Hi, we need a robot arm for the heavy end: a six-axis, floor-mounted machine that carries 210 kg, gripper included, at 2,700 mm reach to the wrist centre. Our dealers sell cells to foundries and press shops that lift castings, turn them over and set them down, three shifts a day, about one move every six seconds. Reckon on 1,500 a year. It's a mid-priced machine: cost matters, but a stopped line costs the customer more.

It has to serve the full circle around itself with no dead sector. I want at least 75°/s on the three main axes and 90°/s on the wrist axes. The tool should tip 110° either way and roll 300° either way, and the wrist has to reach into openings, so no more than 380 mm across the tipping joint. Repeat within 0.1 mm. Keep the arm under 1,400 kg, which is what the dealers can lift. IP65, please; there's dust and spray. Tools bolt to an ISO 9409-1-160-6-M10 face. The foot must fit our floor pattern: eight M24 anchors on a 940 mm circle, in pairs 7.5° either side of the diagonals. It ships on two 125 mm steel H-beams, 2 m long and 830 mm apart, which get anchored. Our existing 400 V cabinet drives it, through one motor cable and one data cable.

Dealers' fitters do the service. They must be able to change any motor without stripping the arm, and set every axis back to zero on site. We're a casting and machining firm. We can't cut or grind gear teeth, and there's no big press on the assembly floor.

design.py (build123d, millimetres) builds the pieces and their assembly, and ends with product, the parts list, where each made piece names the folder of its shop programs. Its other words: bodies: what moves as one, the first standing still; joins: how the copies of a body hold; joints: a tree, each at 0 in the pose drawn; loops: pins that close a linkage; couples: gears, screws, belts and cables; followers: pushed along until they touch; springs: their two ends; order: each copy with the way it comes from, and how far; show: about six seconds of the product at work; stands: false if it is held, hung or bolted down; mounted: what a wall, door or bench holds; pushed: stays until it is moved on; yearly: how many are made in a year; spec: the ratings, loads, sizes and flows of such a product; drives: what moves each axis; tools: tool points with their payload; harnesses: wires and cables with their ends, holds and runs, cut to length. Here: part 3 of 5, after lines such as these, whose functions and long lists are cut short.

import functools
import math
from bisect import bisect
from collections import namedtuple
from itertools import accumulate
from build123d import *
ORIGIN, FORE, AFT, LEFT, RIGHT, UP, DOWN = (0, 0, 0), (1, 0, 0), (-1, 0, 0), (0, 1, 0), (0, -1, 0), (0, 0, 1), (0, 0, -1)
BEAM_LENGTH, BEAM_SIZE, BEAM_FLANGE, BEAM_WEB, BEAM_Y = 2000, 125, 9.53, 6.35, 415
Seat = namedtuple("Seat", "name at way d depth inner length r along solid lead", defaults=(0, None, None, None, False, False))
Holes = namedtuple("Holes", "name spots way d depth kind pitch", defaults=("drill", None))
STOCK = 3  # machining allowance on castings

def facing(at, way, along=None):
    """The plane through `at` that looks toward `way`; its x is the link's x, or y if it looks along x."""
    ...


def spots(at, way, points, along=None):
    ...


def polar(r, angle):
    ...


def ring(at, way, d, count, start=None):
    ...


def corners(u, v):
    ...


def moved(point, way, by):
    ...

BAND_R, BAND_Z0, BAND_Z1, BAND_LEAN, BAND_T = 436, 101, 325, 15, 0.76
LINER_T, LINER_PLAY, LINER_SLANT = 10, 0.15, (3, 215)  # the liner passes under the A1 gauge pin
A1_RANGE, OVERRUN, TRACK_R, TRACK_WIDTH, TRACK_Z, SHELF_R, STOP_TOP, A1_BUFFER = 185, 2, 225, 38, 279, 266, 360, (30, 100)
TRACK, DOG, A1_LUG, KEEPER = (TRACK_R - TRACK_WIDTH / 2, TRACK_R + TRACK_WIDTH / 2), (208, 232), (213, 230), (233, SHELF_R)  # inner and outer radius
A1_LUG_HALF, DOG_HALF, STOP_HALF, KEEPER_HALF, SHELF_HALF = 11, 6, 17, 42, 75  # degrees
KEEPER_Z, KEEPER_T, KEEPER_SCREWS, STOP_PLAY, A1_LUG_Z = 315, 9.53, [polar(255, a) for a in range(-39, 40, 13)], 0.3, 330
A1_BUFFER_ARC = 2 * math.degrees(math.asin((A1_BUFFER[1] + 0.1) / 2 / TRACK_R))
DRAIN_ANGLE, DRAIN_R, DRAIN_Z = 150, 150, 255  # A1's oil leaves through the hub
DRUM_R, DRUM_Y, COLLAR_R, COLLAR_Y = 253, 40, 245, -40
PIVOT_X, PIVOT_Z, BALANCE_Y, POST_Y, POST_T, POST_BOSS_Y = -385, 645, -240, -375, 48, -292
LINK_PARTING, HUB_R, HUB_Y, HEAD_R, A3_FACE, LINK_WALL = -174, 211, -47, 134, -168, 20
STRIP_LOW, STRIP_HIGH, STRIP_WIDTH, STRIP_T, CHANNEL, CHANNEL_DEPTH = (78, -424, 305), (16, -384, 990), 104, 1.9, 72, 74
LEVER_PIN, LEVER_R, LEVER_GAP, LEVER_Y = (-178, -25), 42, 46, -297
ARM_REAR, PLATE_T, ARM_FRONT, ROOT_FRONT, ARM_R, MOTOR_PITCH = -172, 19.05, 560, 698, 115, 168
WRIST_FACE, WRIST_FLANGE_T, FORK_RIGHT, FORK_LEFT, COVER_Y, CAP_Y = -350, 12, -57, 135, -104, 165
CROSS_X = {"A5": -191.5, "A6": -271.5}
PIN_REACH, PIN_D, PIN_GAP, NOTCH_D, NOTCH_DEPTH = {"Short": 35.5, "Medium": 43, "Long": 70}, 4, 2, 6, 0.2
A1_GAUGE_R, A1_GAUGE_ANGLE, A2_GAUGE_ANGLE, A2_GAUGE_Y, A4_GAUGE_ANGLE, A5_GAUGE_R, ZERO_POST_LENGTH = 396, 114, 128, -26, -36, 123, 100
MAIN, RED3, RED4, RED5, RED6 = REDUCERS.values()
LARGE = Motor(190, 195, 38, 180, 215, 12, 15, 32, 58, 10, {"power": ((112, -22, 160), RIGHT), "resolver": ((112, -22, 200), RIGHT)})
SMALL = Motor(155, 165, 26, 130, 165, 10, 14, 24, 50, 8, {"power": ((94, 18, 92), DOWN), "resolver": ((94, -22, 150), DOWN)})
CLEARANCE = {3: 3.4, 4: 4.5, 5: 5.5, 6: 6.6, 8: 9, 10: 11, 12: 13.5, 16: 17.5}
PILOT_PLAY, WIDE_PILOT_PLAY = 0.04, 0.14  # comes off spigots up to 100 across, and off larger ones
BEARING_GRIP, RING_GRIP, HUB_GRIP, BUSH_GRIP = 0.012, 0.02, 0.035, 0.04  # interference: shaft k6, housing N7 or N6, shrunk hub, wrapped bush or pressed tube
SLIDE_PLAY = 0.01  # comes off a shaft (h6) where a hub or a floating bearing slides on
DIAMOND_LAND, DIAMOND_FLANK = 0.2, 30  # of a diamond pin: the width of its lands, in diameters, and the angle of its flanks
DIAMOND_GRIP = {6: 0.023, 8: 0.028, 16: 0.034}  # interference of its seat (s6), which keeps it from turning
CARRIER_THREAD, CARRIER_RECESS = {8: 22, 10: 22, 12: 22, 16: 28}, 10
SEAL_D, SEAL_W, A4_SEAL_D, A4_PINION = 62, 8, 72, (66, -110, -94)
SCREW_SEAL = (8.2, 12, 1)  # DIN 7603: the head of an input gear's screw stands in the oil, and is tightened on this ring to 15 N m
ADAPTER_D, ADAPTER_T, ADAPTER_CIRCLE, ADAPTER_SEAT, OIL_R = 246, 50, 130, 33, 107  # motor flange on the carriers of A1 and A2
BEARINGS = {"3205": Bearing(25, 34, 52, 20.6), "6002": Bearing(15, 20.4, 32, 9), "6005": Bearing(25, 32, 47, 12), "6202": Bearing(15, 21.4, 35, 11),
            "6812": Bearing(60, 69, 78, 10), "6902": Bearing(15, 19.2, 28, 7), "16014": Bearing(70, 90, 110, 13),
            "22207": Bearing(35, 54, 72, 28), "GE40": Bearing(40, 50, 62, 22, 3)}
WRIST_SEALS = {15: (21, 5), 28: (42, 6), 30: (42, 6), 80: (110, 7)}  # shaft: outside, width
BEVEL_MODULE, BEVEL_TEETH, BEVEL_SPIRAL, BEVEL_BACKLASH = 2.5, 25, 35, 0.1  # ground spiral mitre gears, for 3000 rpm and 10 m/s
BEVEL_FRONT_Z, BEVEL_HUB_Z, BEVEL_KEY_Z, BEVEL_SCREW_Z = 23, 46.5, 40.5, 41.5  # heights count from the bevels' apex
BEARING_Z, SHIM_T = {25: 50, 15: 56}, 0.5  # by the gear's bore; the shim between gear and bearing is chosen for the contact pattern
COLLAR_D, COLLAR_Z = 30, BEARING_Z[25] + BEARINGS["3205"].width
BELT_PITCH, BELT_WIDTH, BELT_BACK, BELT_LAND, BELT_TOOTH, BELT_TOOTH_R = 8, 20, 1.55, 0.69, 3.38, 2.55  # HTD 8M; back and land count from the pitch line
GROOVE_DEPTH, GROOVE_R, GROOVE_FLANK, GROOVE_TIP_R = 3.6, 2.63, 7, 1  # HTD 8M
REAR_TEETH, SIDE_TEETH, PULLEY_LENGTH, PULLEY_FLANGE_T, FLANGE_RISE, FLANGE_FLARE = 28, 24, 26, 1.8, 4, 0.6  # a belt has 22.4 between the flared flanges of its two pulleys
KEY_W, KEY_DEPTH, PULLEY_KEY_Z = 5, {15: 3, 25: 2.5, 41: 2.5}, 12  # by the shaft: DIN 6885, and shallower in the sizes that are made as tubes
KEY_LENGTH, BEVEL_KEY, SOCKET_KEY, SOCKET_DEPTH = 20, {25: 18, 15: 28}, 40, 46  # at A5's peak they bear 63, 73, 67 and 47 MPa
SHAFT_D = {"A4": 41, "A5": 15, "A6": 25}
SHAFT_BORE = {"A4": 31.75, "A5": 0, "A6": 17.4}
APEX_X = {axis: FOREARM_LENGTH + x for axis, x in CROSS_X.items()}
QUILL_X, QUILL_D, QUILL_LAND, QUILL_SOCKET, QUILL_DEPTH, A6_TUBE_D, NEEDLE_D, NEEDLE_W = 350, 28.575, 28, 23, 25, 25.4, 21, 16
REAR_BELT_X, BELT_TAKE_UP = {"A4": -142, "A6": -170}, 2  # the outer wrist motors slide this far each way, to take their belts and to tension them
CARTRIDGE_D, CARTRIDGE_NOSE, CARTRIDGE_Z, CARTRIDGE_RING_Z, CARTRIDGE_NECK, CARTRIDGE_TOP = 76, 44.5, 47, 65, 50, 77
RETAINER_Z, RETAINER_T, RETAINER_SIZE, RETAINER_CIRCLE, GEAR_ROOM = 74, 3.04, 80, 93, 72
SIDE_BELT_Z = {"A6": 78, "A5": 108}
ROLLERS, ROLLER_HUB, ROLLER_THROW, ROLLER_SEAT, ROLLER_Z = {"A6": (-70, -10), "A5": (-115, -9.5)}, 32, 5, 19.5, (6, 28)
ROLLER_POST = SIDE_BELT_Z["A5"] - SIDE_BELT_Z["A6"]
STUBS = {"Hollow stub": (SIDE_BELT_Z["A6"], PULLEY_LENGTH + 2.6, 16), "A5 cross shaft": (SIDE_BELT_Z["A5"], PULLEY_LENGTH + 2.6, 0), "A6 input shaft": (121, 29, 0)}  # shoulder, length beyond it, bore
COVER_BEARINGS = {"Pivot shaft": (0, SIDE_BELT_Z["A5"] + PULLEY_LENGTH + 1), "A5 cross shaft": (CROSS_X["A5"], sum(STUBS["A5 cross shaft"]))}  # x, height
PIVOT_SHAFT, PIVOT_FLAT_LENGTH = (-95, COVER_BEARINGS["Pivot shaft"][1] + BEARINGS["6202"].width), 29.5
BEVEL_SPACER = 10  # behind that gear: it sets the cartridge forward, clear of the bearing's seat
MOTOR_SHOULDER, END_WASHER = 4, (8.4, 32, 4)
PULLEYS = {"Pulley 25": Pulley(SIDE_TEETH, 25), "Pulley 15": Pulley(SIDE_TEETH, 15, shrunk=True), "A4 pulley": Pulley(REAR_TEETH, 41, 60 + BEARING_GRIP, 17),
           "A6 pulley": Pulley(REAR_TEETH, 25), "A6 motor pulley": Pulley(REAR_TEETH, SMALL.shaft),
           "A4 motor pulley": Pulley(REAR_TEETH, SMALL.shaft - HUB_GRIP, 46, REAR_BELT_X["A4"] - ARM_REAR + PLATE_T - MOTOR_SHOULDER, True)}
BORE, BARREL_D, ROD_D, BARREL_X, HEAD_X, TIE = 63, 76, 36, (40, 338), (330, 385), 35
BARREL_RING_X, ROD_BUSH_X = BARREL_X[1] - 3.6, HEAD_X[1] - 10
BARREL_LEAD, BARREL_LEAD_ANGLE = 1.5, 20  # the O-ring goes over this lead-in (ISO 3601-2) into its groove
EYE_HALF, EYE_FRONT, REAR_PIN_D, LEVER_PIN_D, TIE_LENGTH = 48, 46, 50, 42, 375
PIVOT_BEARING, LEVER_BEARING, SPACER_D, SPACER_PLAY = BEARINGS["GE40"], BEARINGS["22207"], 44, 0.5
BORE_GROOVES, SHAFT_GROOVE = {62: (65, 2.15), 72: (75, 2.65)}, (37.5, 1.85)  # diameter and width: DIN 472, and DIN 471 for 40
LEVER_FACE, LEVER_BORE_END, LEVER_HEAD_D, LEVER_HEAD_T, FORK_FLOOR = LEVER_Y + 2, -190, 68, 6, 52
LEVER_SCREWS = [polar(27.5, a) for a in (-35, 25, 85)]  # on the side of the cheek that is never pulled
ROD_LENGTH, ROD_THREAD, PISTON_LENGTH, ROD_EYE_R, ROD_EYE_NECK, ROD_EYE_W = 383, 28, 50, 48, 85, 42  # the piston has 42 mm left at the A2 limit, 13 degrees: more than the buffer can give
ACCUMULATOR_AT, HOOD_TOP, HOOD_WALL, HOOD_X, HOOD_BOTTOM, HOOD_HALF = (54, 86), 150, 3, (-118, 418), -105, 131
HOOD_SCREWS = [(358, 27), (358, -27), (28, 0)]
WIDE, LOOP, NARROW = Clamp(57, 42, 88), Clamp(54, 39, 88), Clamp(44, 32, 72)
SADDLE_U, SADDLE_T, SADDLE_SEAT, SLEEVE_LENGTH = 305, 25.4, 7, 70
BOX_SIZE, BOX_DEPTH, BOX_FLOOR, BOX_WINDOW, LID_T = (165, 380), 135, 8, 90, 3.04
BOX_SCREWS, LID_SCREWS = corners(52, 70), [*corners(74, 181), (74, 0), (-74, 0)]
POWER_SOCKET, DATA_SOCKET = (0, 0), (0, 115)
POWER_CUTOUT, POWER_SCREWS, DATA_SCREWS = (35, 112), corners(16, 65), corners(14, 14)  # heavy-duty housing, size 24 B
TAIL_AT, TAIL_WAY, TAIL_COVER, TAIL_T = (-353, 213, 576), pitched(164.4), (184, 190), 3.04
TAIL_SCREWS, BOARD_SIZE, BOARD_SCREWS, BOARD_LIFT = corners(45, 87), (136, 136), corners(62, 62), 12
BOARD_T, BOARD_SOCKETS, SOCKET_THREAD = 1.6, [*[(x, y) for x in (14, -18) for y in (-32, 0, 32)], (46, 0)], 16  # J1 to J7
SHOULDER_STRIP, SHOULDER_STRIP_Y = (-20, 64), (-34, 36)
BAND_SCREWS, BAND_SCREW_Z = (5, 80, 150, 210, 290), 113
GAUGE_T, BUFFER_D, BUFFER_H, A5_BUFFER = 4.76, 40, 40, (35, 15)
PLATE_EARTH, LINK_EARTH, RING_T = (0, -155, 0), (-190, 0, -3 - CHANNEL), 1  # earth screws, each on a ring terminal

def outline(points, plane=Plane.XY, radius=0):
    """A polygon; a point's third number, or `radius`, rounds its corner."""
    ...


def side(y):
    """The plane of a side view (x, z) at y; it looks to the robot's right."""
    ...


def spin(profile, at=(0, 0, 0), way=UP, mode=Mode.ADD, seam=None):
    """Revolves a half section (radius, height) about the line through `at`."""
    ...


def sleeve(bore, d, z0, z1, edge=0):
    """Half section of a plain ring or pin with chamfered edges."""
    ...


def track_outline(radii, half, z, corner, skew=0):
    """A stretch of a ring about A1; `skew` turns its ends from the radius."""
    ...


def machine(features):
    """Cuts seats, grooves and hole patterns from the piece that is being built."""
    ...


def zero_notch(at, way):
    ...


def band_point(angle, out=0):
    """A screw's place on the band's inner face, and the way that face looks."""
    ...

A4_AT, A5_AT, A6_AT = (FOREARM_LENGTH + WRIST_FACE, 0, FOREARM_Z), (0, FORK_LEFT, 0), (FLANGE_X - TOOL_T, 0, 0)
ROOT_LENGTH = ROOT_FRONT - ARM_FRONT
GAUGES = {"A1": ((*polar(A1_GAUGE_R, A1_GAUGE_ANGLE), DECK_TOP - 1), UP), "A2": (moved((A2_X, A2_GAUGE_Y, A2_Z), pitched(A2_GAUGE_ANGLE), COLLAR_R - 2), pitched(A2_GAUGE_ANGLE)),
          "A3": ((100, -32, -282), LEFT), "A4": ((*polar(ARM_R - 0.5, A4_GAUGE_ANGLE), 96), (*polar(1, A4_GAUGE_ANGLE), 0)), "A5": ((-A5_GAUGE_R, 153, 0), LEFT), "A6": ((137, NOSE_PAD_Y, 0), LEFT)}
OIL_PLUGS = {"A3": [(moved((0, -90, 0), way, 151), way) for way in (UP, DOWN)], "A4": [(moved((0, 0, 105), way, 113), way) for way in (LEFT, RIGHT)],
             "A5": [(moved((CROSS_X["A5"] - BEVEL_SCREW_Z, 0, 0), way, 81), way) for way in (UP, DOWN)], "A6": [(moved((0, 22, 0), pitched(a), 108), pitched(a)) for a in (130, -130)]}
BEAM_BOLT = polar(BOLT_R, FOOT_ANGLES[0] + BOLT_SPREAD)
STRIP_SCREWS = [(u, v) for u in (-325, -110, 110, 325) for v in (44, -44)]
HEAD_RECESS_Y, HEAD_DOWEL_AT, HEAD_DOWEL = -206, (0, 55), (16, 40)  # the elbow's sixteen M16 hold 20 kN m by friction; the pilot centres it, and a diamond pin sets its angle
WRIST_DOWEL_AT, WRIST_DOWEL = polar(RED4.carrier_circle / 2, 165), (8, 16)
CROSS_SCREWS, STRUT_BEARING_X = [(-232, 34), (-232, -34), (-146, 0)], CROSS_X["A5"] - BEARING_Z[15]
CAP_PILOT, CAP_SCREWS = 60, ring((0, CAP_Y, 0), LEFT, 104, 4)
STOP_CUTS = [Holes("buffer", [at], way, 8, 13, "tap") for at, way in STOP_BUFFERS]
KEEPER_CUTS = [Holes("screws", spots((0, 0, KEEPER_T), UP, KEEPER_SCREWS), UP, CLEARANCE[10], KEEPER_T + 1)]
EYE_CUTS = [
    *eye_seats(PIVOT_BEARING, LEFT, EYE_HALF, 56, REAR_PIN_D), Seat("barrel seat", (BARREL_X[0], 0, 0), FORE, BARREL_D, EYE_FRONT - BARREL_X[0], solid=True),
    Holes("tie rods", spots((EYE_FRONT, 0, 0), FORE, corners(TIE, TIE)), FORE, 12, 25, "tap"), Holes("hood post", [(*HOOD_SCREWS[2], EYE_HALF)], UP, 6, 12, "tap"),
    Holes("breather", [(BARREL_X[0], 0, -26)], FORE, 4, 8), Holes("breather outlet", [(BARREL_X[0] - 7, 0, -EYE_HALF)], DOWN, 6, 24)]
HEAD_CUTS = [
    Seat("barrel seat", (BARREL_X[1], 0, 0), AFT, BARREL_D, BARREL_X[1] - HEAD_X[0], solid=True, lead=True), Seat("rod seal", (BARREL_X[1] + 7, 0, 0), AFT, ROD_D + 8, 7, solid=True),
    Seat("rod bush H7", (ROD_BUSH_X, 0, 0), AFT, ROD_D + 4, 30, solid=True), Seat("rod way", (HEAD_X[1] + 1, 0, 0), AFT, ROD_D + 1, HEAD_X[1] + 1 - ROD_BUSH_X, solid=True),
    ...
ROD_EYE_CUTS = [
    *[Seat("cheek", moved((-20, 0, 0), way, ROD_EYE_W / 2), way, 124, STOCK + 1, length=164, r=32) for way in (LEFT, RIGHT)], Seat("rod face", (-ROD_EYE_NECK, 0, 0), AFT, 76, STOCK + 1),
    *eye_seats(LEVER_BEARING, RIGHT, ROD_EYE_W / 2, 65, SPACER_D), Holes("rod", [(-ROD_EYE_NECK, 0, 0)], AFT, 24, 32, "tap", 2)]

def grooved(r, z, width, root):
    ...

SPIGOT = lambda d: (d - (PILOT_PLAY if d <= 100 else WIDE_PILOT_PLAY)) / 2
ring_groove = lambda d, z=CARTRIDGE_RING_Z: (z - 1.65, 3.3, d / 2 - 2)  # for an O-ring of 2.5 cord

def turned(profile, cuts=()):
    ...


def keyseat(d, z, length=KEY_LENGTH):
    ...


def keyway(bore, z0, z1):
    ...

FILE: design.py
def geared_nose(collar, spacer=0):
    """From a shaft's end at the apex: the gear's seat, the bearing's seat, and the collar that the lip seal runs on."""
    r, seat, low, high = (25 - SLIDE_PLAY) / 2, (25 + BEARING_GRIP) / 2, BEARING_Z[25] + spacer, COLLAR_Z + spacer
    return [(12, 25), (r, 25.5), (r, low - 1), (seat, low), (seat, high), (collar / 2 - 0.3, high), (collar / 2, high + 0.8)]


def seal_seat(end, bore):
    """In the upper end of a hollow shaft, for the seal round the 15 mm shaft inside it."""
    d, width = WRIST_SEALS[15]
    return [(d / 2 + 0.3, end), (d / 2, end - 0.5), (d / 2, end - width), (bore / 2, end - width)]


QUILL_END, NEEDLE_X = APEX_X["A6"] - 25, QUILL_X + QUILL_DEPTH
QUILL_PROFILE = [(QUILL_D / 2, QUILL_X), (QUILL_D / 2, QUILL_END - 61), (QUILL_LAND / 2 + 0.15, QUILL_END - 60), (QUILL_LAND / 2, QUILL_END - 60),
                 *[(r, APEX_X["A6"] - z) for r, z in geared_nose(QUILL_LAND)[::-1]], *seal_seat(QUILL_END, SHAFT_BORE["A6"]),
                 (SHAFT_BORE["A6"] / 2, NEEDLE_X + NEEDLE_W), ((NEEDLE_D - RING_GRIP) / 2, NEEDLE_X + NEEDLE_W), ((NEEDLE_D - RING_GRIP) / 2, NEEDLE_X + 0.8),
                 (NEEDLE_D / 2 + 0.3, NEEDLE_X), (QUILL_SOCKET / 2, NEEDLE_X), (QUILL_SOCKET / 2, QUILL_X + 0.5), (QUILL_SOCKET / 2 + 0.3, QUILL_X)]
QUILL_CUTS = [keyseat(25, APEX_X["A6"] - BEVEL_KEY_Z, BEVEL_KEY[25])]


def make_quill():
    return turned(QUILL_PROFILE, QUILL_CUTS)


def spacer_on(name):
    return BEVEL_SPACER if name == "A6 input shaft" else 0


def stub_profile(name):
    (shoulder, length, bore), r = STUBS[name], (25 - SLIDE_PLAY) / 2
    end, groove = shoulder + length, grooved(r, shoulder + PULLEY_LENGTH, 1.3, 11.95) if name != "A6 input shaft" else []
    tail = seal_seat(end, bore) if bore else [(0, end)]
    if name in COVER_BEARINGS:  # journal for the bearing in the cover
        tip = end + BEARINGS["6202"].width
        tail = [(PIVOT_SEAT, end), (PIVOT_SEAT, tip - 0.5), (7, tip), (0, tip)]
    return [(bore / 2, 25), *geared_nose(COLLAR_D, spacer_on(name)), (COLLAR_D / 2, shoulder), (r, shoulder), *groove, (r, end - 0.4), (12.1, end), *tail]


def stub_cuts(name):
    return [keyseat(25, BEVEL_KEY_Z, BEVEL_KEY[25]), keyseat(25, STUBS[name][0] + PULLEY_KEY_Z)]


def make_stub(name):
    return turned(stub_profile(name), stub_cuts(name))


PIVOT_R, PIVOT_SEAT, PIVOT_HUB = (15 - SLIDE_PLAY) / 2, (15 + BEARING_GRIP) / 2, (15 + HUB_GRIP) / 2
PIVOT_SHAFT_PROFILE = [(0, PIVOT_SHAFT[0]), (6.7, PIVOT_SHAFT[0]), (PIVOT_R, PIVOT_SHAFT[0] + 2), (PIVOT_R, SIDE_BELT_Z["A5"] - 1), (PIVOT_HUB, SIDE_BELT_Z["A5"]), (PIVOT_HUB, SIDE_BELT_Z["A5"] + PULLEY_LENGTH),
                       *grooved(PIVOT_SEAT, SIDE_BELT_Z["A5"] + PULLEY_LENGTH, 1.1, 7.15)[1:], (PIVOT_SEAT, PIVOT_SHAFT[1] - 0.5), (7, PIVOT_SHAFT[1]), (0, PIVOT_SHAFT[1])]

# Two flats drive the reducer, so that the shaft passes the sleeve; their ends stop it one way, and the bearing in the cover the other.
PIVOT_KEY, PIVOT_FLAT = SIDE_BELT_Z["A5"] + PULLEY_KEY_Z, 5
PIVOT_SHAFT_CUTS = [keyseat(15, PIVOT_KEY),
                    *[Seat("flat", moved((0, 0, PIVOT_SHAFT[0] + PIVOT_FLAT_LENGTH - 20), way, PIVOT_FLAT), way, 26, 3, length=40, r=6, along=UP, solid=True) for way in (FORE, AFT)]]


def make_pivot_shaft():
    return turned(PIVOT_SHAFT_PROFILE, PIVOT_SHAFT_CUTS)


CONE = BEVEL_MODULE * BEVEL_TEETH / math.sqrt(2)  # apex to heel of a mitre gear


def on_cone(along, above, aside=0):
    """A point `along` the pitch cone from the apex, `above` it, and `aside` from a gap's middle plane."""
    return Vector((along + above) / math.sqrt(2), aside, (along - above) / math.sqrt(2))


def bevel_gap():
    """Half of a tooth gap at the heel as (aside, above): the round root's bottom, then three points of the 20 degree involute."""
    base, involute = CONE * math.cos(math.radians(20)), lambda a: math.tan(a) - a
    half = (math.pi * BEVEL_MODULE + BEVEL_BACKLASH) / 4 / CONE - involute(math.radians(20))
    flank = [(r * math.sin(t := half + involute(math.acos(base / r))), r * math.cos(t) - CONE) for r in (base + 0.1, CONE + 0.2, CONE + BEVEL_MODULE + 0.4)]
    return [(0, flank[0][1] - flank[0][0] * 0.6), *flank]


def bevel_profile(bore):
    flat, back = lambda p: (round(p.X, 2), round(p.Z, 2)), BEARING_Z[bore] - SHIM_T
    tip, root = on_cone(CONE, BEVEL_MODULE), on_cone(CONE, -2 * BEVEL_MODULE)
    return [(bore / 2, BEVEL_FRONT_Z), flat(tip * (BEVEL_FRONT_Z / tip.Z)), flat(tip), flat(root), (20, flat(root)[1]), (20, BEVEL_HUB_Z), (bore / 2 + 5, BEVEL_HUB_Z), (bore / 2 + 5, back),
            (bore / 2 + 0.5, back), (bore / 2, back - 0.5)]


def bevel_cuts(bore):
    return [Holes("set screw", [(0, 20, BEVEL_SCREW_Z)], LEFT, 5, 22.5 - bore / 2, "tap")]


def make_bevel_gear(bore, hand):
    """`hand` is 1 for a right-hand spiral, and -1 for its mate."""
    bottom, low, mid, high = bevel_gap()

    def gap(scale):
        twist = -hand * math.degrees(math.sqrt(2) * math.tan(math.radians(BEVEL_SPIRAL)) * math.log(1 / scale))
        p = lambda point, s=1: (on_cone(CONE, point[1], s * point[0]) * scale).rotate(Axis.Z, twist)
        return Wire([Edge.make_three_point_arc(p(high), p(mid), p(low)), Edge.make_three_point_arc(p(low), p(bottom), p(low, -1)),
                     Edge.make_three_point_arc(p(low, -1), p(mid, -1), p(high, -1)), Edge.make_line(p(high, -1), p(high))])

    with BuildPart() as gear:
        spin(bevel_profile(bore))
        with PolarLocations(0, BEVEL_TEETH, 90 / BEVEL_TEETH * (hand > 0)):
            add(Solid.make_loft([gap(scale) for scale in (0.64, 0.76, 0.9, 1.04)]), mode=Mode.SUBTRACT)
        keyway(bore, 15, BEARING_Z[bore])
        machine(bevel_cuts(bore))
    return gear.part


def pitch_radius(teeth):
    return teeth * BELT_PITCH / 2 / math.pi


def tip_radius(teeth):
    return pitch_radius(teeth) - BELT_LAND


def pulley_profile(name):
    """The flange lies on z = 0, the teeth above it, and a hub below."""
    teeth, bore, hub, length, _ = PULLEYS[name]
    r, tip, flange = bore / 2, tip_radius(teeth), round(tip_radius(teeth)) + FLANGE_RISE
    below, mouth, nest = [], r, []
    if name == "A4 pulley":  # a shoulder for its own bearing, and the seat of the A6 shaft's rear bearing
        mouth, floor = (BEARINGS["6005"].d - RING_GRIP) / 2, PULLEY_LENGTH - BEARINGS["6005"].width
        below, nest = [(hub / 2 - 0.5, -length), (hub / 2, 0.5 - length), (hub / 2, -6), (hub / 2 + 3, -6), (hub / 2 + 3, 0)], [(mouth, floor), (r, floor)]
    if name == "A4 motor pulley":  # a nose bears on the shaft's shoulder, clear of the motor's case
        below = [(15, -length), (15, 2 - length), (hub / 2 - 1, 2 - length), (hub / 2, 3 - length), (hub / 2, 0)]
    return [(r, 0.5 - length), (r + 0.5, -length), *below, (flange, 0), (flange, PULLEY_FLANGE_T - FLANGE_FLARE), (tip, PULLEY_FLANGE_T),
            (tip, PULLEY_LENGTH - 0.5), (tip - 0.5, PULLEY_LENGTH), (mouth + 0.5, PULLEY_LENGTH), (mouth, PULLEY_LENGTH - 0.5), *nest]


def pulley_cuts(name):
    pulley = PULLEYS[name]
    r, z = tip_radius(pulley.teeth) - GROOVE_DEPTH + 2, 7 if name == "A4 pulley" else PULLEY_LENGTH / 2
    return [] if pulley.shrunk else [Holes("set screw", [(0, r, z)], LEFT, 5, r + 2.5 - pulley.bore / 2, "tap")]


def groove_side(teeth):
    """One side of a groove that lies on the x axis: the root's centre, both ends of the flank, the tip's centre, and where the tip meets the rim."""
    rim = tip_radius(teeth)
    root, along, across = Vector(rim - GROOVE_DEPTH + GROOVE_R, 0), Vector(polar(1, GROOVE_FLANK)), Vector(polar(1, GROOVE_FLANK + 90))
    start, reach = root + across * (GROOVE_R + GROOVE_TIP_R), rim - GROOVE_TIP_R
    tip = start + along * (math.sqrt(reach ** 2 - start.dot(across) ** 2) - start.dot(along))
    return [(p.X, p.Y) for p in (root, root + across * GROOVE_R, tip - across * GROOVE_TIP_R, tip, tip * (rim / reach))]


def belt_grooves(teeth, z):
    """Cuts the grooves of a toothed wheel, from z upward."""
    (_, low, high, _, edge), rim = groove_side(teeth), tip_radius(teeth)
    with BuildSketch() as groove:
        with BuildLine():
            RadiusArc((rim - GROOVE_DEPTH, 0), low, GROOVE_R)
            Line(low, high)
            RadiusArc(high, edge, -GROOVE_TIP_R)
            Polyline(edge, (rim + 1, edge[1]), (rim + 1, 0))
            mirror(about=Plane.XZ)
        make_face()
    with BuildSketch(Plane.XY.offset(z)) as grooves:
        with PolarLocations(0, teeth):
            add(groove.sketch)
    extrude(grooves.sketch, PULLEY_LENGTH, mode=Mode.SUBTRACT)


def make_pulley(name):
    with BuildPart() as pulley:
        spin(pulley_profile(name))
        belt_grooves(PULLEYS[name].teeth, PULLEY_FLANGE_T)
        keyway(PULLEYS[name].bore, -PULLEYS[name].length - 1, PULLEY_LENGTH + 1)
        machine(pulley_cuts(name))
    return pulley.part


ROLLER_POST_PROFILE = sleeve(8.5, 22, 0, ROLLER_POST)


def make_roller_post():
    return turned(ROLLER_POST_PROFILE)


def stop_outline():
    return track_outline((TRACK[0] + STOP_PLAY, TRACK[1] - STOP_PLAY), STOP_HALF, TRACK_Z, 1, A1_BUFFER_ARC / 2)


def dog_outline():
    return track_outline(DOG, DOG_HALF, TRACK_Z, 1)


def make_trailing_stop():  # it slides in its greased track, under the keeper
    with BuildPart() as block:
        extrude(stop_outline(), KEEPER_Z - STOP_PLAY - TRACK_Z)
        extrude(dog_outline(), STOP_TOP - TRACK_Z)
        machine(STOP_CUTS)
    return block.part


def keeper_outline():
    return track_outline(KEEPER, KEEPER_HALF, 0, 4)


def make_stop_keeper():
    with BuildPart() as keeper:
        extrude(keeper_outline(), KEEPER_T)
        machine(KEEPER_CUTS)
    return keeper.part


# ================================================================ counterbalance
EYE_OUTLINE = [(EYE_FRONT, -EYE_HALF), (EYE_FRONT, EYE_HALF), (-EYE_HALF, EYE_HALF, 40), (-EYE_HALF, -EYE_HALF, 40)]
HEAD_OUTLINE = [(s * y, z, 10) for s in (1, -1) for y, z in [(50, -50), (80, 55), (80, 112), (42, HOOD_TOP)][::s]]
ROD_EYE_OUTLINE = [(-ROD_EYE_NECK - STOCK, -23), (-20, -ROD_EYE_R, 60), (ROD_EYE_R, -ROD_EYE_R, ROD_EYE_R - 1), (ROD_EYE_R, ROD_EYE_R, ROD_EYE_R - 1), (-20, ROD_EYE_R, 60), (-ROD_EYE_NECK - STOCK, 23)]
BARREL_R, BARREL_TUBE, BARREL_GROOVE = SPIGOT(BARREL_D), sleeve(BORE, BARREL_D - PILOT_PLAY, *BARREL_X, 0.8), ring_groove(BARREL_D, BARREL_RING_X)
BARREL_PROFILE = [*BARREL_TUBE[:2], *grooved(BARREL_R, *BARREL_GROOVE), (BARREL_R, BARREL_X[1] - BARREL_LEAD),
                  (BARREL_R - BARREL_LEAD * math.tan(math.radians(BARREL_LEAD_ANGLE)), BARREL_X[1]), *BARREL_TUBE[4:]]
ROD_PROFILE = [(0, -ROD_THREAD), (10.5, -ROD_THREAD), (12, 1.5 - ROD_THREAD), (12, -4), (10.5, -4), (10.5, 0), (ROD_D / 2 - 1, 0), (ROD_D / 2, 3), (ROD_D / 2, ROD_LENGTH - 3), (ROD_D / 2 - 1, ROD_LENGTH),
               (10.5, ROD_LENGTH), (10.5, ROD_LENGTH + 4), (12, ROD_LENGTH + 4), (12, ROD_LENGTH + ROD_THREAD - 1.5), (10.5, ROD_LENGTH + ROD_THREAD), (0, ROD_LENGTH + ROD_THREAD)]
PISTON_R, GUIDE_W, GUIDE_T, CUP_BORE, CUP_W = BORE / 2 - 0.15, 9.7, 1.5, 55, 7
PISTON_GROOVES = [(-45, GUIDE_W, BORE / 2 - GUIDE_T), (-29, CUP_W + 1, CUP_BORE / 2), (-15, GUIDE_W, BORE / 2 - GUIDE_T)]  # start, width, root: guide band, U-cup, guide band
PISTON_PROFILE = [(0, -PISTON_LENGTH), (PISTON_R - 1, -PISTON_LENGTH), (PISTON_R, 1 - PISTON_LENGTH), *[p for groove in PISTON_GROOVES for p in grooved(PISTON_R, *groove)],
                  (PISTON_R, -1), (PISTON_R - 1, 0), (0, 0)]
PISTON_CUTS = [Holes("rod", [ORIGIN], UP, 24, ROD_THREAD + 3, "tap", 2)]  # blind, so that no oil passes along the thread
REAR_PIN_STEP, REAR_PIN_CLIP = (BALANCE_Y + s * (PIVOT_BEARING.width / 2 + PIVOT_BEARING.proud) - (POST_Y - POST_T + 2) for s in (-1, 1))
REAR_RUN, LEVER_RUN, LEVER_SHANK = (PIVOT_BEARING.bore - SLIDE_PLAY) / 2, (LEVER_BEARING.bore - SLIDE_PLAY) / 2, (LEVER_PIN_D - SLIDE_PLAY) / 2
REAR_PIN_GROOVE = REAR_PIN_CLIP, SHAFT_GROOVE[1], SHAFT_GROOVE[0] / 2
REAR_PIN_PROFILE = [(0, -6), (31, -6), (32, -5), (32, 0), (REAR_PIN_D / 2 + 0.025, 0), (REAR_PIN_D / 2 + 0.025, 129), (REAR_PIN_D / 2 - 0.02, 131), (REAR_PIN_D / 2 - 0.02, REAR_PIN_STEP - 3),
                    (REAR_PIN_D / 2 - 2.5, REAR_PIN_STEP), (REAR_RUN, REAR_PIN_STEP), *grooved(REAR_RUN, *REAR_PIN_GROOVE), (REAR_RUN, REAR_PIN_CLIP + 6), (REAR_RUN - 1, REAR_PIN_CLIP + 8), (0, REAR_PIN_CLIP + 8)]
# The lever pin slides into both cheeks, and three screws hold its head to the outer one; its step and the spacer place the bearing in the fork.
LEVER_PIN_STEP, LEVER_PIN_END = LEVER_FACE - BALANCE_Y + LEVER_BEARING.width / 2, LEVER_FACE - LEVER_BORE_END + 2
LEVER_PIN_PROFILE = [(0, LEVER_PIN_END), (LEVER_RUN - 2, LEVER_PIN_END), (LEVER_RUN, LEVER_PIN_END + 3), (LEVER_RUN, LEVER_PIN_STEP), (LEVER_SHANK - 0.5, LEVER_PIN_STEP), (LEVER_SHANK, LEVER_PIN_STEP + 2),
                     (LEVER_SHANK, 0), (LEVER_HEAD_D / 2, 0), (LEVER_HEAD_D / 2, LEVER_HEAD_T - 1), (LEVER_HEAD_D / 2 - 1, LEVER_HEAD_T), (0, LEVER_HEAD_T)]
LEVER_PIN_CUTS = [Holes("puller", [(0, 0, LEVER_HEAD_T)], UP, 12, 18, "tap"), Holes("screws", spots((0, 0, LEVER_HEAD_T), UP, LEVER_SCREWS), UP, CLEARANCE[6], LEVER_HEAD_T + 1)]
SPACER_PROFILE = sleeve(LEVER_BEARING.bore + 0.1, SPACER_D, 0, (LEVER_GAP - LEVER_BEARING.width) / 2 - SPACER_PLAY)


def make_cylinder_eye():
    with BuildPart() as eye:
        extrude(outline(EYE_OUTLINE, side(0)), EYE_HALF, both=True)
        machine(EYE_CUTS)
    return eye.part


def make_cylinder_head():
    with BuildPart() as head:
        extrude(outline(HEAD_OUTLINE, Plane.YZ.offset(HEAD_X[0])), HEAD_X[1] - HEAD_X[0])
        machine(HEAD_CUTS)
    return head.part


def rod_eye_body():
    with BuildPart() as eye:
        extrude(outline(ROD_EYE_OUTLINE, side(0)), ROD_EYE_W / 2 + 2, taper=2)
        mirror(about=Plane.XZ)
    return eye.part


def make_rod_eye():
    with BuildPart() as eye:
        add(rod_eye_body())
        machine(ROD_EYE_CUTS)
    return eye.part


def make_barrel():
    return turned(BARREL_PROFILE)


def make_piston_rod():
    return turned(ROD_PROFILE)


def make_piston():
    return turned(PISTON_PROFILE, PISTON_CUTS)


def make_pivot_pin():
    return turned(REAR_PIN_PROFILE)


def make_lever_pin():
    return turned(LEVER_PIN_PROFILE, LEVER_PIN_CUTS)


def make_lever_spacer():
    return turned(SPACER_PROFILE)


def hood_form(inset, below=0):
    """The hood's outside, or with `inset` its inside, which may reach `below` the rim."""
    half, top, z0, draft = HOOD_HALF - inset, HOOD_TOP + HOOD_WALL - inset, HOOD_BOTTOM - below, 0.026
    x0, x1 = HOOD_X[0] + inset, HOOD_X[1] - inset
    with BuildPart() as form:
        arch = [(half + draft * below, z0), (half - 5, 88 - inset / 2, 22 - inset), (72 - inset / 2, top, 70 - inset)]
        extrude(outline([*arch, *[(-p[0], *p[1:]) for p in arch[::-1]]], Plane.YZ.offset(x0 - 10)), x1 - x0 + 20)
        flank = [(x0 - draft * below, z0), (x1 + draft * below, z0), (x1 - 5, 90), (x1 - 18, top + 1), (x0 + 40, top + 1), (x0 + 5, 85)]
        extrude(outline(flank, side(0)), 200, both=True, mode=Mode.INTERSECT)
    return form.part


def hood_skin(inset=0, below=0):
    with BuildPart() as skin:
        for x in (HOOD_X[0] + 58, 150, HOOD_X[1] - 35):  # three raised hoops
            extrude(outline([(x - 14 + inset, HOOD_BOTTOM - 2), (x + 14 - inset, HOOD_BOTTOM - 2), (x + 9 - inset, HOOD_TOP + 10), (x - 9 + inset, HOOD_TOP + 10)], side(0)), 150, both=True)
        for s in (1, -1):  # beads along the eaves and down both ends
            bead = [(s * (HOOD_HALF - by), z) for by, z in ((2 + inset, HOOD_BOTTOM - 2), (9 + inset, HOOD_TOP), (21 - inset, HOOD_TOP), (28 - inset, HOOD_BOTTOM - 2))]
            extrude(outline(bead, Plane.YZ.offset(sum(HOOD_X) / 2)), 300, both=True)
        extrude(outline(corners(500, 150), Plane.XY.offset(HOOD_BOTTOM - 2)), 16 - inset)  # stepped rim
        add(hood_form(inset - 2, below), mode=Mode.INTERSECT)
        add(hood_form(inset, below))
    return skin.part


def hood_openings():
    """Slots for the rod and the pivot boss, and the screw holes."""
    with BuildPart() as openings:
        extrude(outline([(-40, HOOD_BOTTOM - 1), (40, HOOD_BOTTOM - 1), (35, 36, 34), (-35, 36, 34)], Plane.YZ.offset(HOOD_X[1] - 20)), 30)
        extrude(outline([(-52, HOOD_BOTTOM - 1), (52, HOOD_BOTTOM - 1), (46, 47, 45), (-46, 47, 45)], side(20 - HOOD_HALF)), 30)
        for x, y in HOOD_SCREWS:
            spin(sleeve(0, CLEARANCE[6], -2, HOOD_WALL + 2), (x, y, HOOD_TOP))
    return openings.part


def make_hood():
    with BuildPart() as hood:
        add(hood_skin())
        add(hood_skin(HOOD_WALL, 1), mode=Mode.SUBTRACT)
        add(hood_openings(), mode=Mode.SUBTRACT)
    return hood.part


# ================================================================ sheet metal
# Flat: thickness, outline, round holes (x, y, d), windows, and holes that are drilled afterwards.
Flat = namedtuple("Flat", "t outline holes windows cuts", defaults=((), (), ()))
sized = lambda points, d: [(p[0], p[1], d) for p in points]
shifted = lambda points, by: [(x + by[0], y + by[1]) for x, y in points]
FLATS = {
    "Beam flange": Flat(BEAM_FLANGE, corners(BEAM_LENGTH / 2, BEAM_SIZE / 2), [(s * x, y, d) for s in (1, -1) for x, y, d in ((BEAM_BOLT[0], BEAM_BOLT[1] - BEAM_Y, 22), (495, -42, 18), (935, 40, 18))]),
    "Beam web": Flat(BEAM_WEB, corners(BEAM_LENGTH / 2, BEAM_SIZE / 2 - BEAM_FLANGE)),
    "Channel strip": Flat(STRIP_T, sized(corners(338, STRIP_WIDTH / 2), 6), sized(STRIP_SCREWS, CLEARANCE[5])),
    "Connector plate": Flat(LID_T, sized(corners(BOX_SIZE[0] / 2, BOX_SIZE[1] / 2), 10),
                            [*sized(LID_SCREWS, CLEARANCE[5]), (*DATA_SOCKET, 25), *sized(POWER_SCREWS + shifted(DATA_SCREWS, DATA_SOCKET), CLEARANCE[4])],
                            [sized(corners(POWER_CUTOUT[0] / 2, POWER_CUTOUT[1] / 2), 3)], [Holes("earth", [PLATE_EARTH], DOWN, 6, LID_T + 2.5, "tap")]),
    "Tail cover": Flat(TAIL_T, sized(corners(TAIL_COVER[0] / 2, TAIL_COVER[1] / 2), 12),
                       [*sized(TAIL_SCREWS, CLEARANCE[5]), *sized(BOARD_SCREWS, CLEARANCE[4]), *sized(BOARD_SOCKETS, SOCKET_THREAD + 0.4)]),
    "Cross retainer": Flat(RETAINER_T, [(x, s * 42, 41) for s in (1, -1) for x in (-138, -314)[::s]], [*[(x, 0, CARTRIDGE_NECK + 1) for x in CROSS_X.values()], *sized(CROSS_SCREWS, CLEARANCE[5])]),
    "Square retainer": Flat(RETAINER_T, sized(corners(RETAINER_SIZE / 2, RETAINER_SIZE / 2), 10), [(0, 0, CARTRIDGE_NECK + 1), *sized(ring(ORIGIN, UP, RETAINER_CIRCLE, 4), CLEARANCE[5])]),
    "Gauge plate": Flat(GAUGE_T, sized(corners(21, 13), 6), [(0, 0, 15)])}


def make_flat(name):
    flat = FLATS[name]
    with BuildPart() as plate:
        with BuildSketch():
            add(outline(flat.outline))
            for x, y, d in flat.holes:
                with Locations((x, y)):
                    Circle(d / 2, mode=Mode.SUBTRACT)
            for window in flat.windows:
                add(outline(window), mode=Mode.SUBTRACT)
        extrude(amount=flat.t)
        machine(flat.cuts)
    return plate.part


BAND_SLANT = (BAND_Z1 - BAND_Z0) / math.cos(math.radians(BAND_LEAN))
BAND_GAP, BAND_NOTCH, BAND_NOTCH_SLANT = 0.3, 14.5, 116  # half angles of the seam and of the notch for the cable neck
LINER_HALF = (180 - BAND_NOTCH) / 2
LINER_CUTS = [Holes("screw", [band_point(a, 1)[0]], band_point(a)[1], CLEARANCE[6], LINER_T + 3)  # for either side
              for a in (screw - LINER_HALF if screw < 180 else screw + LINER_HALF for screw in BAND_SCREWS)]
BAND_CUTS = [Holes("screw", [band_point(a, BAND_T + 1)[0]], band_point(a)[1], CLEARANCE[6], 4) for a in BAND_SCREWS]


def band_wall(start, end, angle, inside=0, outside=BAND_T):
    """A section of the cone: from start to end up its slant, between two distances from the band's inner face."""
    (across, up), plane = polar(1, BAND_LEAN), Plane.XZ.rotated((0, 0, angle))
    return outline([(BAND_R - s * up + t * across, BAND_Z0 + s * across + t * up) for s, t in ((start, inside), (start, outside), (end, outside), (end, inside))], plane)


def make_band():
    """Open at the rear, so that it can be sprung off to reach the cable loop."""
    with BuildPart() as band:
        revolve(band_wall(0, BAND_SLANT, 180 + BAND_GAP), Axis.Z, 360 - 2 * BAND_GAP)
        revolve(band_wall(-1, BAND_NOTCH_SLANT, 180 - BAND_NOTCH, -1, BAND_T + 1), Axis.Z, 2 * BAND_NOTCH, mode=Mode.SUBTRACT)
        machine(BAND_CUTS)
    return band.part


def make_band_liner():
    """One of two shells on which the A1 cable loop slides; the band's screws hold them to the base's rim."""
    with BuildPart() as liner:
        revolve(band_wall(*LINER_SLANT, BAND_GAP - LINER_HALF, -LINER_PLAY - LINER_T, -LINER_PLAY), Axis.Z, 2 * (LINER_HALF - BAND_GAP))
        machine(LINER_CUTS)
    return liner.part


def make_shoulder_strip():
    """Rolled about z, from the x axis on."""
    sweep_angle, width = SHOULDER_STRIP[1] - SHOULDER_STRIP[0], SHOULDER_STRIP_Y[1] - SHOULDER_STRIP_Y[0]
    with BuildPart() as strip:
        revolve(outline(sleeve(2 * COLLAR_R, 2 * (COLLAR_R + STRIP_T), -width / 2, width / 2), Plane.XZ), Axis.Z, sweep_angle)
        machine([Holes("screw", [(*polar(COLLAR_R + STRIP_T, a), 0)], (*polar(1, a), 0), CLEARANCE[5], 3) for a in (3, sweep_angle - 3)])
    return strip.part


SADDLE_OUTLINE = [(35.5, -0.5), (WIDE.bore / 2, -0.5), (WIDE.bore / 2, -WIDE.bore, 28), (-WIDE.bore / 2, -WIDE.bore, 28), (-WIDE.bore / 2, -0.5), (-35.5, -0.5),
                  (-35.5, -CHANNEL_DEPTH, 35.4), (35.5, -CHANNEL_DEPTH, 35.4)]
SADDLE_CUTS = [Holes("screw head", [(0, 1 - WIDE.bore, 0)], LEFT, 10, CHANNEL_DEPTH - SADDLE_SEAT - WIDE.bore + 1, "flat"),
               Holes("screw", [(0, SADDLE_SEAT - CHANNEL_DEPTH, 0)], LEFT, CLEARANCE[5], SADDLE_SEAT + 0.5)]


def make_hose_saddle():
    with BuildPart() as saddle:
        extrude(outline(SADDLE_OUTLINE), SADDLE_T / 2, both=True)
        machine(SADDLE_CUTS)
    return saddle.part


# M8 x 1 below, M14 x 1 above for the probe or the cap; the spring stands in the counterbore and lifts the pin by its upper clip.
GAUGE_END, GAUGE_COLLAR, GAUGE_TOP, GAUGE_FLOOR, PIN_CLIP_T, PIN_CLIP_Z, PIN_TOP = -13, 7, 18, 2, 0.6, 14.5, 17.5
# The gauges of A4 and A6 reach into the gear oil: an O-ring seals each pin, and a flat ring in the plate's hole each cartridge.
PIN_RING, PIN_RING_Z, PIN_RING_W, GAUGE_RING = (2.4, 1), -3, 1.3, (8, 13, 6)
GAUGE_PROFILE = [(PIN_D / 2, GAUGE_END), (3.3, GAUGE_END), (4, GAUGE_END + 0.7), (4, -3), (3.3, -3), (3.3, 0), (11, 0), (11, GAUGE_COLLAR), (6.2, GAUGE_COLLAR), (6.2, GAUGE_COLLAR + 3),
                 (7, GAUGE_COLLAR + 3), (7, GAUGE_TOP - 0.7), (6.3, GAUGE_TOP), (3.5, GAUGE_TOP), (3.5, GAUGE_FLOOR), (PIN_D / 2 + 0.3, GAUGE_FLOOR), (PIN_D / 2 + 0.3, GAUGE_FLOOR - 0.3),
                 (PIN_D / 2, GAUGE_FLOOR - 0.5)]
GAUGE_CUTS = [Holes("for the hook spanner", [(11, 0, GAUGE_COLLAR / 2)], FORE, 3, 3.5)]
FEELER_R = PIN_D / 2 - 0.025
PIN_GROOVES = [(GAUGE_END - PIN_CLIP_T, 0.8, 1.15), (PIN_RING_Z - PIN_RING_W / 2, PIN_RING_W, PIN_RING[0] / 2), (PIN_CLIP_Z - 0.2, 0.8, 1.15)]  # start, width, root
ZERO_POST_PROFILE = [(0, -16), (4, -16), (5, -15), (5, -3), (3.9, -3), (3.9, 0), (7.94, 0), (7.94, ZERO_POST_LENGTH - 3), (5, ZERO_POST_LENGTH), (0, ZERO_POST_LENGTH)]
ZERO_POST_CUTS = [zero_notch((0, 0, ZERO_POST_LENGTH), UP), Holes("for the tommy bar", [(0, 8, 30)], LEFT, 5, 17)]


def pin_profile(size):
    tip = -GAUGE_T - PIN_REACH[size]
    return [(0, tip), (0.3, tip), (FEELER_R, tip + 2), *[p for groove in PIN_GROOVES for p in grooved(FEELER_R, *groove)], (FEELER_R, PIN_TOP - 0.3), (FEELER_R - 0.3, PIN_TOP), (0, PIN_TOP)]


def make_gauge_cartridge():
    return turned(GAUGE_PROFILE, GAUGE_CUTS)


def make_gauge_pin(size):
    return turned(pin_profile(size))


def make_zero_post():  # it carries the A1 notch
    return turned(ZERO_POST_PROFILE, ZERO_POST_CUTS)


def make_converter_board():
    with BuildPart() as board:
        with BuildSketch():
            Rectangle(*BOARD_SIZE)
            with Locations(*BOARD_SCREWS):
                Circle(4.3 / 2, mode=Mode.SUBTRACT)
        extrude(amount=BOARD_T)
    return board.part

# ================================================================ bought drives
def octagon(half, cut):
    return [(sx * u, sy * v) for sx, sy, order in ((1, 1, 1), (-1, 1, -1), (-1, -1, 1), (1, -1, -1)) for u, v in [(half, half - cut), (half - cut, half)][::order]]


def motor_rooms(m):
    """Radius, start and end of the stator, the brake and the resolver."""
    return {"stator": (m.square / 2 - 12, 28, m.length - 55), "brake": (m.square / 2 - 30, m.length - 45, m.length - 8), "resolver": (26, m.length + 2, m.length + m.cap - 6)}


def make_motor_case(m):
    half = m.square / 2
    with BuildPart() as case:
        extrude(outline(octagon(half, 10)), m.flange_t)
        extrude(outline(octagon(half - 2, 0.65 * half), radius=4), m.length - 40)
        extrude(outline(octagon(half, 0.65 * half), Plane.XY.offset(m.length - 55), 4), 55)
        extrude(outline(octagon(half - 14, 0.42 * half), Plane.XY.offset(m.length), 8), m.cap, taper=6)
        spin([(0, 0), (21, 0), (17, 5, 3), (0, 5)], (0, 0, m.length + m.cap))
        for at in ring((0, 0, m.length + 6), UP, m.square - 34, 4):  # the cap's screws, each in a scallop
            spin(sleeve(0, 20, 0, m.cap), at, mode=Mode.SUBTRACT)
            spin([(0, 0), (4.25, 0), (4.25, 5), (2.2, 5), (2.2, 2), (0, 2)], at)
        spin(sleeve(0, m.pilot - WIDE_PILOT_PLAY, -4, 1, 0.6))
        for at, out in m.sockets.values():  # angled M23 sockets
            spin(sleeve(0, 26, -38, 0, 1), at, out)
            spin(sleeve(0, 24, -40, 0), moved(at, out, -23), FORE)
        spin(sleeve(0, m.shaft + 6.1, -5, m.length + m.cap - 5), mode=Mode.SUBTRACT)
        for r, z0, z1 in motor_rooms(m).values():
            spin(sleeve(0, 2 * r, z0, z1), mode=Mode.SUBTRACT)
        with BuildSketch():
            with Locations(*ring(ORIGIN, UP, m.circle, 4)):  # the wrist motors are ordered with slots, for the belts
                SlotCenterToCenter(2 * BELT_TAKE_UP, CLEARANCE[m.screw], 90) if m is SMALL else Circle(CLEARANCE[m.screw] / 2)
        extrude(amount=m.flange_t, mode=Mode.SUBTRACT)
    return case.part


def make_motor_part(m, name):
    r, z0, z1 = motor_rooms(m)[name]
    return turned(sleeve(1.2 * r + 1 if name == "stator" else m.shaft + 7, 2 * r, z0, z1))


def make_motor_rotor(m, hollow=False):
    (r, z0, z1), journal, end = motor_rooms(m)["stator"], m.shaft / 2 + 3, m.length + m.cap - 6
    nose = [(0, -18), (journal, -18)] if hollow else [(0, -m.shaft_length), (m.shaft / 2 - 1, -m.shaft_length), (m.shaft / 2, 1 - m.shaft_length), (m.shaft / 2, -MOTOR_SHOULDER), (journal, -MOTOR_SHOULDER)]
    with BuildPart() as rotor:
        spin([*nose, (journal, z0 + 0.1), (0.6 * r, z0 + 0.1), (0.6 * r, z1 - 0.1), (journal, z1 - 0.1), (journal, end), (0, end)])
        if hollow:
            spin([(0, -18), (8.5, -18), (SHAFT_D["A5"] / 2, -16), (SHAFT_D["A5"] / 2, SOCKET_DEPTH - 18), (0, SOCKET_DEPTH - 18)], mode=Mode.SUBTRACT)
            keyway(SHAFT_D["A5"], -19, SOCKET_DEPTH - 18)
        else:
            with BuildSketch(facing((0, 0, -m.shaft_length / 2 - 4), FORE, UP)):
                SlotOverall(m.shaft_length - 18, m.key)
            extrude(amount=m.shaft / 2 + 3)
            spin(sleeve(0, 8, -m.shaft_length, 20 - m.shaft_length), mode=Mode.SUBTRACT)
    return rotor.part


def bearing_rooms(red):
    """Inner and outer diameter of a reducer's two main bearings, their width, and where each starts."""
    width = round(red.length / 7)
    return red.body_d - 22 - 2 * round(red.body_d / 28), red.body_d - 22, width, (-max(red.flange_z, 24) - width, -red.length + 2)


def ring_heights(red):
    """The O-rings on a reducer's case; A4 has one on each side of its oil ports."""
    return [*[12 - red.length] * (red is RED4), -red.flange_z - red.flange_t - 4]


def gauge_line(red, r):
    """Where the A2, A4 or A6 gauge's pin crosses this radius of its reducer, and the way out."""
    angle, z = {MAIN: (-A2_GAUGE_ANGLE, A2_GAUGE_Y), RED4: (A4_GAUGE_ANGLE, ARM_FRONT + GAUGES["A4"][0][2] - A4_AT[0]), RED6: (0, GAUGES["A6"][0][0] - A6_AT[0])}[red]
    return (*polar(r, angle), z), (*polar(1, angle), 0)


def make_reducer_case(red, drained=False):
    inner, outer, width, starts = bearing_rooms(red)
    top, under, r = -red.flange_z, -red.flange_z - red.flange_t, SPIGOT(red.body_d)
    end, eye = -red.length - 0.3, red.input_d / 2 + {MAIN: -red.input_d / 2, RED3: 1}.get(red, -3)  # end plate
    with BuildPart() as case:
        spin([(outer / 2, end), (eye, end), (eye, end - 2.2), (r - 1, end - 2.2), (r, end - 1.2), *[p for z in ring_heights(red) for p in grooved(r, z - 2, 4, red.body_d / 2 - 2.4)], (r, under), (red.flange_d / 2, under), (red.flange_d / 2, top - 1),
              (red.flange_d / 2 - 1, top), (outer / 2, top), (outer / 2, starts[0]), (inner / 2 + 3, starts[0]), (inner / 2 + 3, starts[1] + width), (outer / 2, starts[1] + width)])
        machine([Holes("screws", ring((0, 0, top), UP, red.circle, red.count), UP, CLEARANCE[red.screw], red.flange_t, "flat")])
        if red in (RED3, RED4):  # ports under the housing's plugs
            z = A3_FACE - OIL_PLUGS["A3"][0][0][1] if red is RED3 else under - ROOT_LENGTH + OIL_PLUGS["A4"][0][0][2]
            spin(sleeve(0, 8, -r - 1, r + 1), (0, 0, z), LEFT, Mode.SUBTRACT)
        if red in (RED5, RED6) or drained:  # oil ways through the end plate
            machine([Holes("oil ways", ring((0, 0, end - 2.2), DOWN, outer - 16, 4, -DRAIN_ANGLE), DOWN, 12, 2.3, "flat")])
        elif red is MAIN:
            machine([zero_notch(*gauge_line(red, red.flange_d / 2))])
        if red in (RED4, RED6):  # way for the gauge's pin
            spin(sleeve(0, PIN_D + 0.5, 0, 20), *gauge_line(red, inner / 2), Mode.SUBTRACT)
        if red is RED4:  # seat of the rear input seal
            spin(sleeve(0, A4_SEAL_D + 12, end - SEAL_W - 1, end))
            spin(sleeve(0, A4_SEAL_D, end - SEAL_W - 2, end + 1), mode=Mode.SUBTRACT)
    return case.part


def make_reducer_bearing(red):
    inner, outer, width, _ = bearing_rooms(red)
    return turned(sleeve(inner + 0.06, outer, 0, width, 0.5))


def carrier_holes(red, kind="flat"):
    circles = [(red.carrier_circle, red.carrier_count, red.carrier_screw), (ADAPTER_CIRCLE, 8, 10)][:2 if red is MAIN else 1]
    return [Holes("screws", ring(ORIGIN, UP, circle, count), UP, d, CARRIER_THREAD[d], kind) for circle, count, d in circles]


def make_reducer_carrier(red):
    inner, outer, width, starts = bearing_rooms(red)
    r, bore, shoulder = SPIGOT(red.carrier_d), red.input_d / 2 + 0.05, starts[0] + width + 0.05
    neck = [(bore, 0)] if red in (MAIN, RED3) else [(bore - 3, 0), (bore - 3, 40.1 - red.length), (bore, 40.1 - red.length)]
    with BuildPart() as carrier:
        spin([(bore, -red.length), (inner / 2 + 5, -red.length), (inner / 2 + 5, starts[1] - 0.05), (inner / 2, starts[1] - 0.05), (inner / 2, shoulder), (outer / 2 - 0.5, shoulder),
              (outer / 2 - 0.5, 1 - red.flange_z), (r, 1 - red.flange_z), (r, -1), (r - 1, 0), *neck])
        if red is RED4:  # spigot and dowel hole for the wrist body, the seat of the front input seal, and room for the pinion
            spin(sleeve(2 * bore - 6, CARTRIDGE_D - PILOT_PLAY, -8, CROSS_X["A6"] - RETAINER_Z - WRIST_FACE, 0.5))
            spin(sleeve(0, A4_SEAL_D, 41 - SEAL_W - red.length, 41 - red.length), mode=Mode.SUBTRACT)
            spin(sleeve(0, A4_PINION[0] + 0.1, A4_PINION[1] - 0.1, A4_PINION[2] + 0.1), mode=Mode.SUBTRACT)
            machine([Holes("dowel", [(*WRIST_DOWEL_AT, 0)], UP, WRIST_DOWEL[0], WRIST_DOWEL[1] / 2 + 2, "flat")])
        if red in (RED4, RED6):
            machine([zero_notch(*gauge_line(red, inner / 2))])
        if red in (MAIN, RED5):
            machine([Seat("pilot", (0, 0, -CARRIER_RECESS), UP, CAP_PILOT, CARRIER_RECESS, lead=True)])
        if red is RED3:
            machine([Holes("dowel", [(*HEAD_DOWEL_AT, 0)], UP, HEAD_DOWEL[0], HEAD_DOWEL[1] / 2 + 2, "flat")])
        if red is MAIN:
            machine([Holes("oil ways", ring(ORIGIN, UP, 2 * OIL_R, 2, 90), UP, 14, red.length, "flat")])
        machine(carrier_holes(red))
    return carrier.part


def make_input_gear(end):
    """Sits on a large motor's shaft, in the motor's frame; its teeth at the far end are not drawn."""
    hub, seat = 30 - end, SCREW_SEAL[2] - end
    with BuildPart() as gear:
        spin([(4.5, seat), (7.5, seat), (7.5, -end - 8), (17, -end - 8), (18, -end - 7), (18, hub - 6), (22.5, hub), (22.5, -8), (LARGE.shaft / 2, -8), (LARGE.shaft / 2, -LARGE.shaft_length), (4.5, -LARGE.shaft_length)])
        keyway(LARGE.shaft, -LARGE.shaft_length, 0)
    return gear.part


def make_input_sleeve(red, bore):
    with BuildPart() as gear:
        spin(sleeve(bore, red.input_d, -red.length - 11 * (red is RED4), 40 - red.length, 1 if red is RED4 else 0.5))
        if red is RED4:
            spin(sleeve(bore, *A4_PINION))
        if red is RED5:
            with Locations(*[(s * (PIVOT_FLAT + 2.53), 0, 20 - red.length) for s in (1, -1)]):
                Box(5, 13, 39)
        else:
            keyway(bore, -red.length - 12, 41 - red.length)
    return gear.part


def belt_line(teeth, distance, roller, out=0):
    """The pitch line, or one so far outside it, round pulleys at the origin and at x = distance, and round an idler inside the loop."""
    centres, r = [Vector(), Vector(distance, 0), *([-Vector(roller)] if roller else [])], pitch_radius(teeth) + out
    runs = [(a + (aside := (b - a).normalized().rotate(Axis.Z, -90) * r), b + aside) for a, b in zip(centres, [*centres[1:], centres[0]])]
    return Wire([edge for (a, b), (c, _) in zip(runs, [*runs[1:], runs[0]]) for edge in (Edge.make_line(a, b), Edge.make_tangent_arc(b, b - a, c))])


def belt_teeth(*run):
    return round(belt_line(*run).length / BELT_PITCH)


def make_belt(*run):
    """The belt lies as on a pulley whose flange is on z = 0."""
    line, teeth, sunk = belt_line(*run), belt_teeth(*run), BELT_LAND + BELT_TOOTH - BELT_TOOTH_R
    with BuildPart() as belt:
        with BuildSketch(Plane.XY.offset((PULLEY_LENGTH - BELT_WIDTH) / 2)):
            add(Face(belt_line(*run, BELT_BACK)))
            add(Face(belt_line(*run, -BELT_LAND)), mode=Mode.SUBTRACT)
            with Locations(*[line @ (k / teeth) + (line % (k / teeth)).rotate(Axis.Z, 90) * sunk for k in range(teeth)]):
                Circle(BELT_TOOTH_R)
        extrude(amount=BELT_WIDTH)
    return belt.part


def make_roller_hub():
    """It is turned about its screw by the hexagon, and the screw then clamps it."""
    top = ROLLER_Z[1] + 3
    with BuildPart() as hub:
        spin(sleeve(0, ROLLER_HUB, 0, ROLLER_Z[1]))
        hexagon(27, ROLLER_Z[1], top)
        machine([Holes("screw head", [(-ROLLER_THROW, 0, top)], UP, 14, top - ROLLER_SEAT, "flat"), Holes("screw", [(-ROLLER_THROW, 0, ROLLER_SEAT)], UP, 8.4, ROLLER_SEAT, "flat")])
    return hub.part


def make_roller_rim():
    with BuildPart() as rim:
        spin(sleeve(ROLLER_HUB + 0.06, 2 * tip_radius(SIDE_TEETH), *ROLLER_Z))
        belt_grooves(SIDE_TEETH, ROLLER_Z[0] - 1)
    return rim.part


# ================================================================ standard parts
HEADS = {"ISO4762": {4: (7, 4, 3), 5: (8.5, 5, 4), 6: (10, 6, 5), 8: (13, 8, 6), 10: (16, 10, 8), 12: (18, 12, 10), 16: (24, 16, 14)},
         "ISO7380": {3: (5.7, 1.65, 2), 4: (7.6, 2.2, 2.5), 5: (9.5, 2.75, 3), 6: (10.5, 3.3, 4), 10: (17.5, 5.5, 6)}}


def hexagon(flats, z0, z1, mode=Mode.ADD):
    extrude(outline([polar(flats / math.sqrt(3), 60 * k) for k in range(6)], Plane.XY.offset(z0)), z1 - z0, mode=mode)


def shank(d, length):
    return [(0, -length), (d / 2 - 0.6, -length), (d / 2, 0.6 - length), (d / 2, 0)]


def make_screw(standard, d, length):
    head, height, key = HEADS[standard][d]
    crown = [(head / 2, 0.9 * height), (head / 2 - 0.1 * height, height)] if standard == "ISO4762" else [(head / 2, 0.15 * height), (0.42 * head, 0.6 * height), (0.25 * head, height)]
    with BuildPart() as screw:
        spin([*shank(d, length), (head / 2, 0), *crown, (0, height)])
        hexagon(key, 0.45 * height, height, Mode.SUBTRACT)
    return screw.part


def make_set_screw():
    with BuildPart() as screw:
        spin([*shank(5, 6), (0, 0)])
        hexagon(2.5, -2.3, 0, Mode.SUBTRACT)
    return screw.part


def make_oil_plug():
    with BuildPart() as plug:
        spin([*shank(16, 12), (10.5, 0), (10.5, 3), (0, 3)])
        hexagon(8, -4.5, 3, Mode.SUBTRACT)
    return plug.part


def make_drain_plug():
    with BuildPart() as plug:
        spin([*shank(12, 10), (0, 0)])
        hexagon(6, -5, 0, Mode.SUBTRACT)
    return plug.part


def make_filling_valve():
    with BuildPart() as valve:
        spin([*shank(16, 10), (8, 10), (9.5, 10), (9.5, 28, 2), (0, 28)])
        hexagon(22, 0, 8)
    return valve.part


def make_beam_bolt():
    with BuildPart() as bolt:
        spin([*shank(20, 90), (0, 0)])
        hexagon(30, 0, 12.5)
    return bolt.part


def make_nut(d, flats, height, stud=0):
    """A nut or a hexagon standoff; with `stud`, a thread stands out below and the bore is blind."""
    with BuildPart() as nut:
        hexagon(flats, 0, height)
        spin(sleeve(0, d, height - 14 if stud else 0, height), mode=Mode.SUBTRACT)
        if stud:
            spin([*shank(d, stud), (0, 0)])
    return nut.part


def make_ring(bore, d, width, edge=0):
    return turned(sleeve(bore, d, 0, width, edge))


def make_diamond_pin(d, length, edge):
    """Its lower half is a round press seat. The upper half bears on two lands, and leaves its hole room along x."""
    r, head, half, land = (d + DIAMOND_GRIP[d]) / 2, SPIGOT(d), length / 2, DIAMOND_LAND * d
    with BuildPart() as pin:
        spin([(0, 0), (r - edge, 0), (r, edge), (r, half), (head, half), (head, length - edge), (head - edge, length), (0, length)])
        for s in (1, -1):
            relief = [(s * land / 2, -r), (s * d, -r), (s * d, r), (s * land / 2, r), (s * (land / 2 + r * math.tan(math.radians(DIAMOND_FLANK))), 0)]
            extrude(outline(relief, Plane.XY.offset(half)), half, dir=UP, mode=Mode.SUBTRACT)
    return pin.part


def make_o_ring(bore, cord):
    with BuildPart() as o_ring:
        Torus((bore + cord) / 2, cord / 2)
    return o_ring.part


def make_lip_seal(bore, d, width, squeeze=0):
    """Its open side, which faces the oil, is up; a U-cup's lips stand out by `squeeze`, a shaft seal's lip by a tenth of its section, 1 mm at most."""
    a, b = bore / 2 - (squeeze or min(1, (d - bore) / 20)), (d + BUSH_GRIP) / 2
    lip = min(1, (b - a) / 4)
    return turned([(a + lip, 0), (b, 0), (b + squeeze, width), (b - 1.2 * lip, width), (b - 1.2 * lip, 2), (a + 2 * lip, 2), (a + 1.6 * lip, width - 1), (a, width - 1), (a, width - 2.5)])
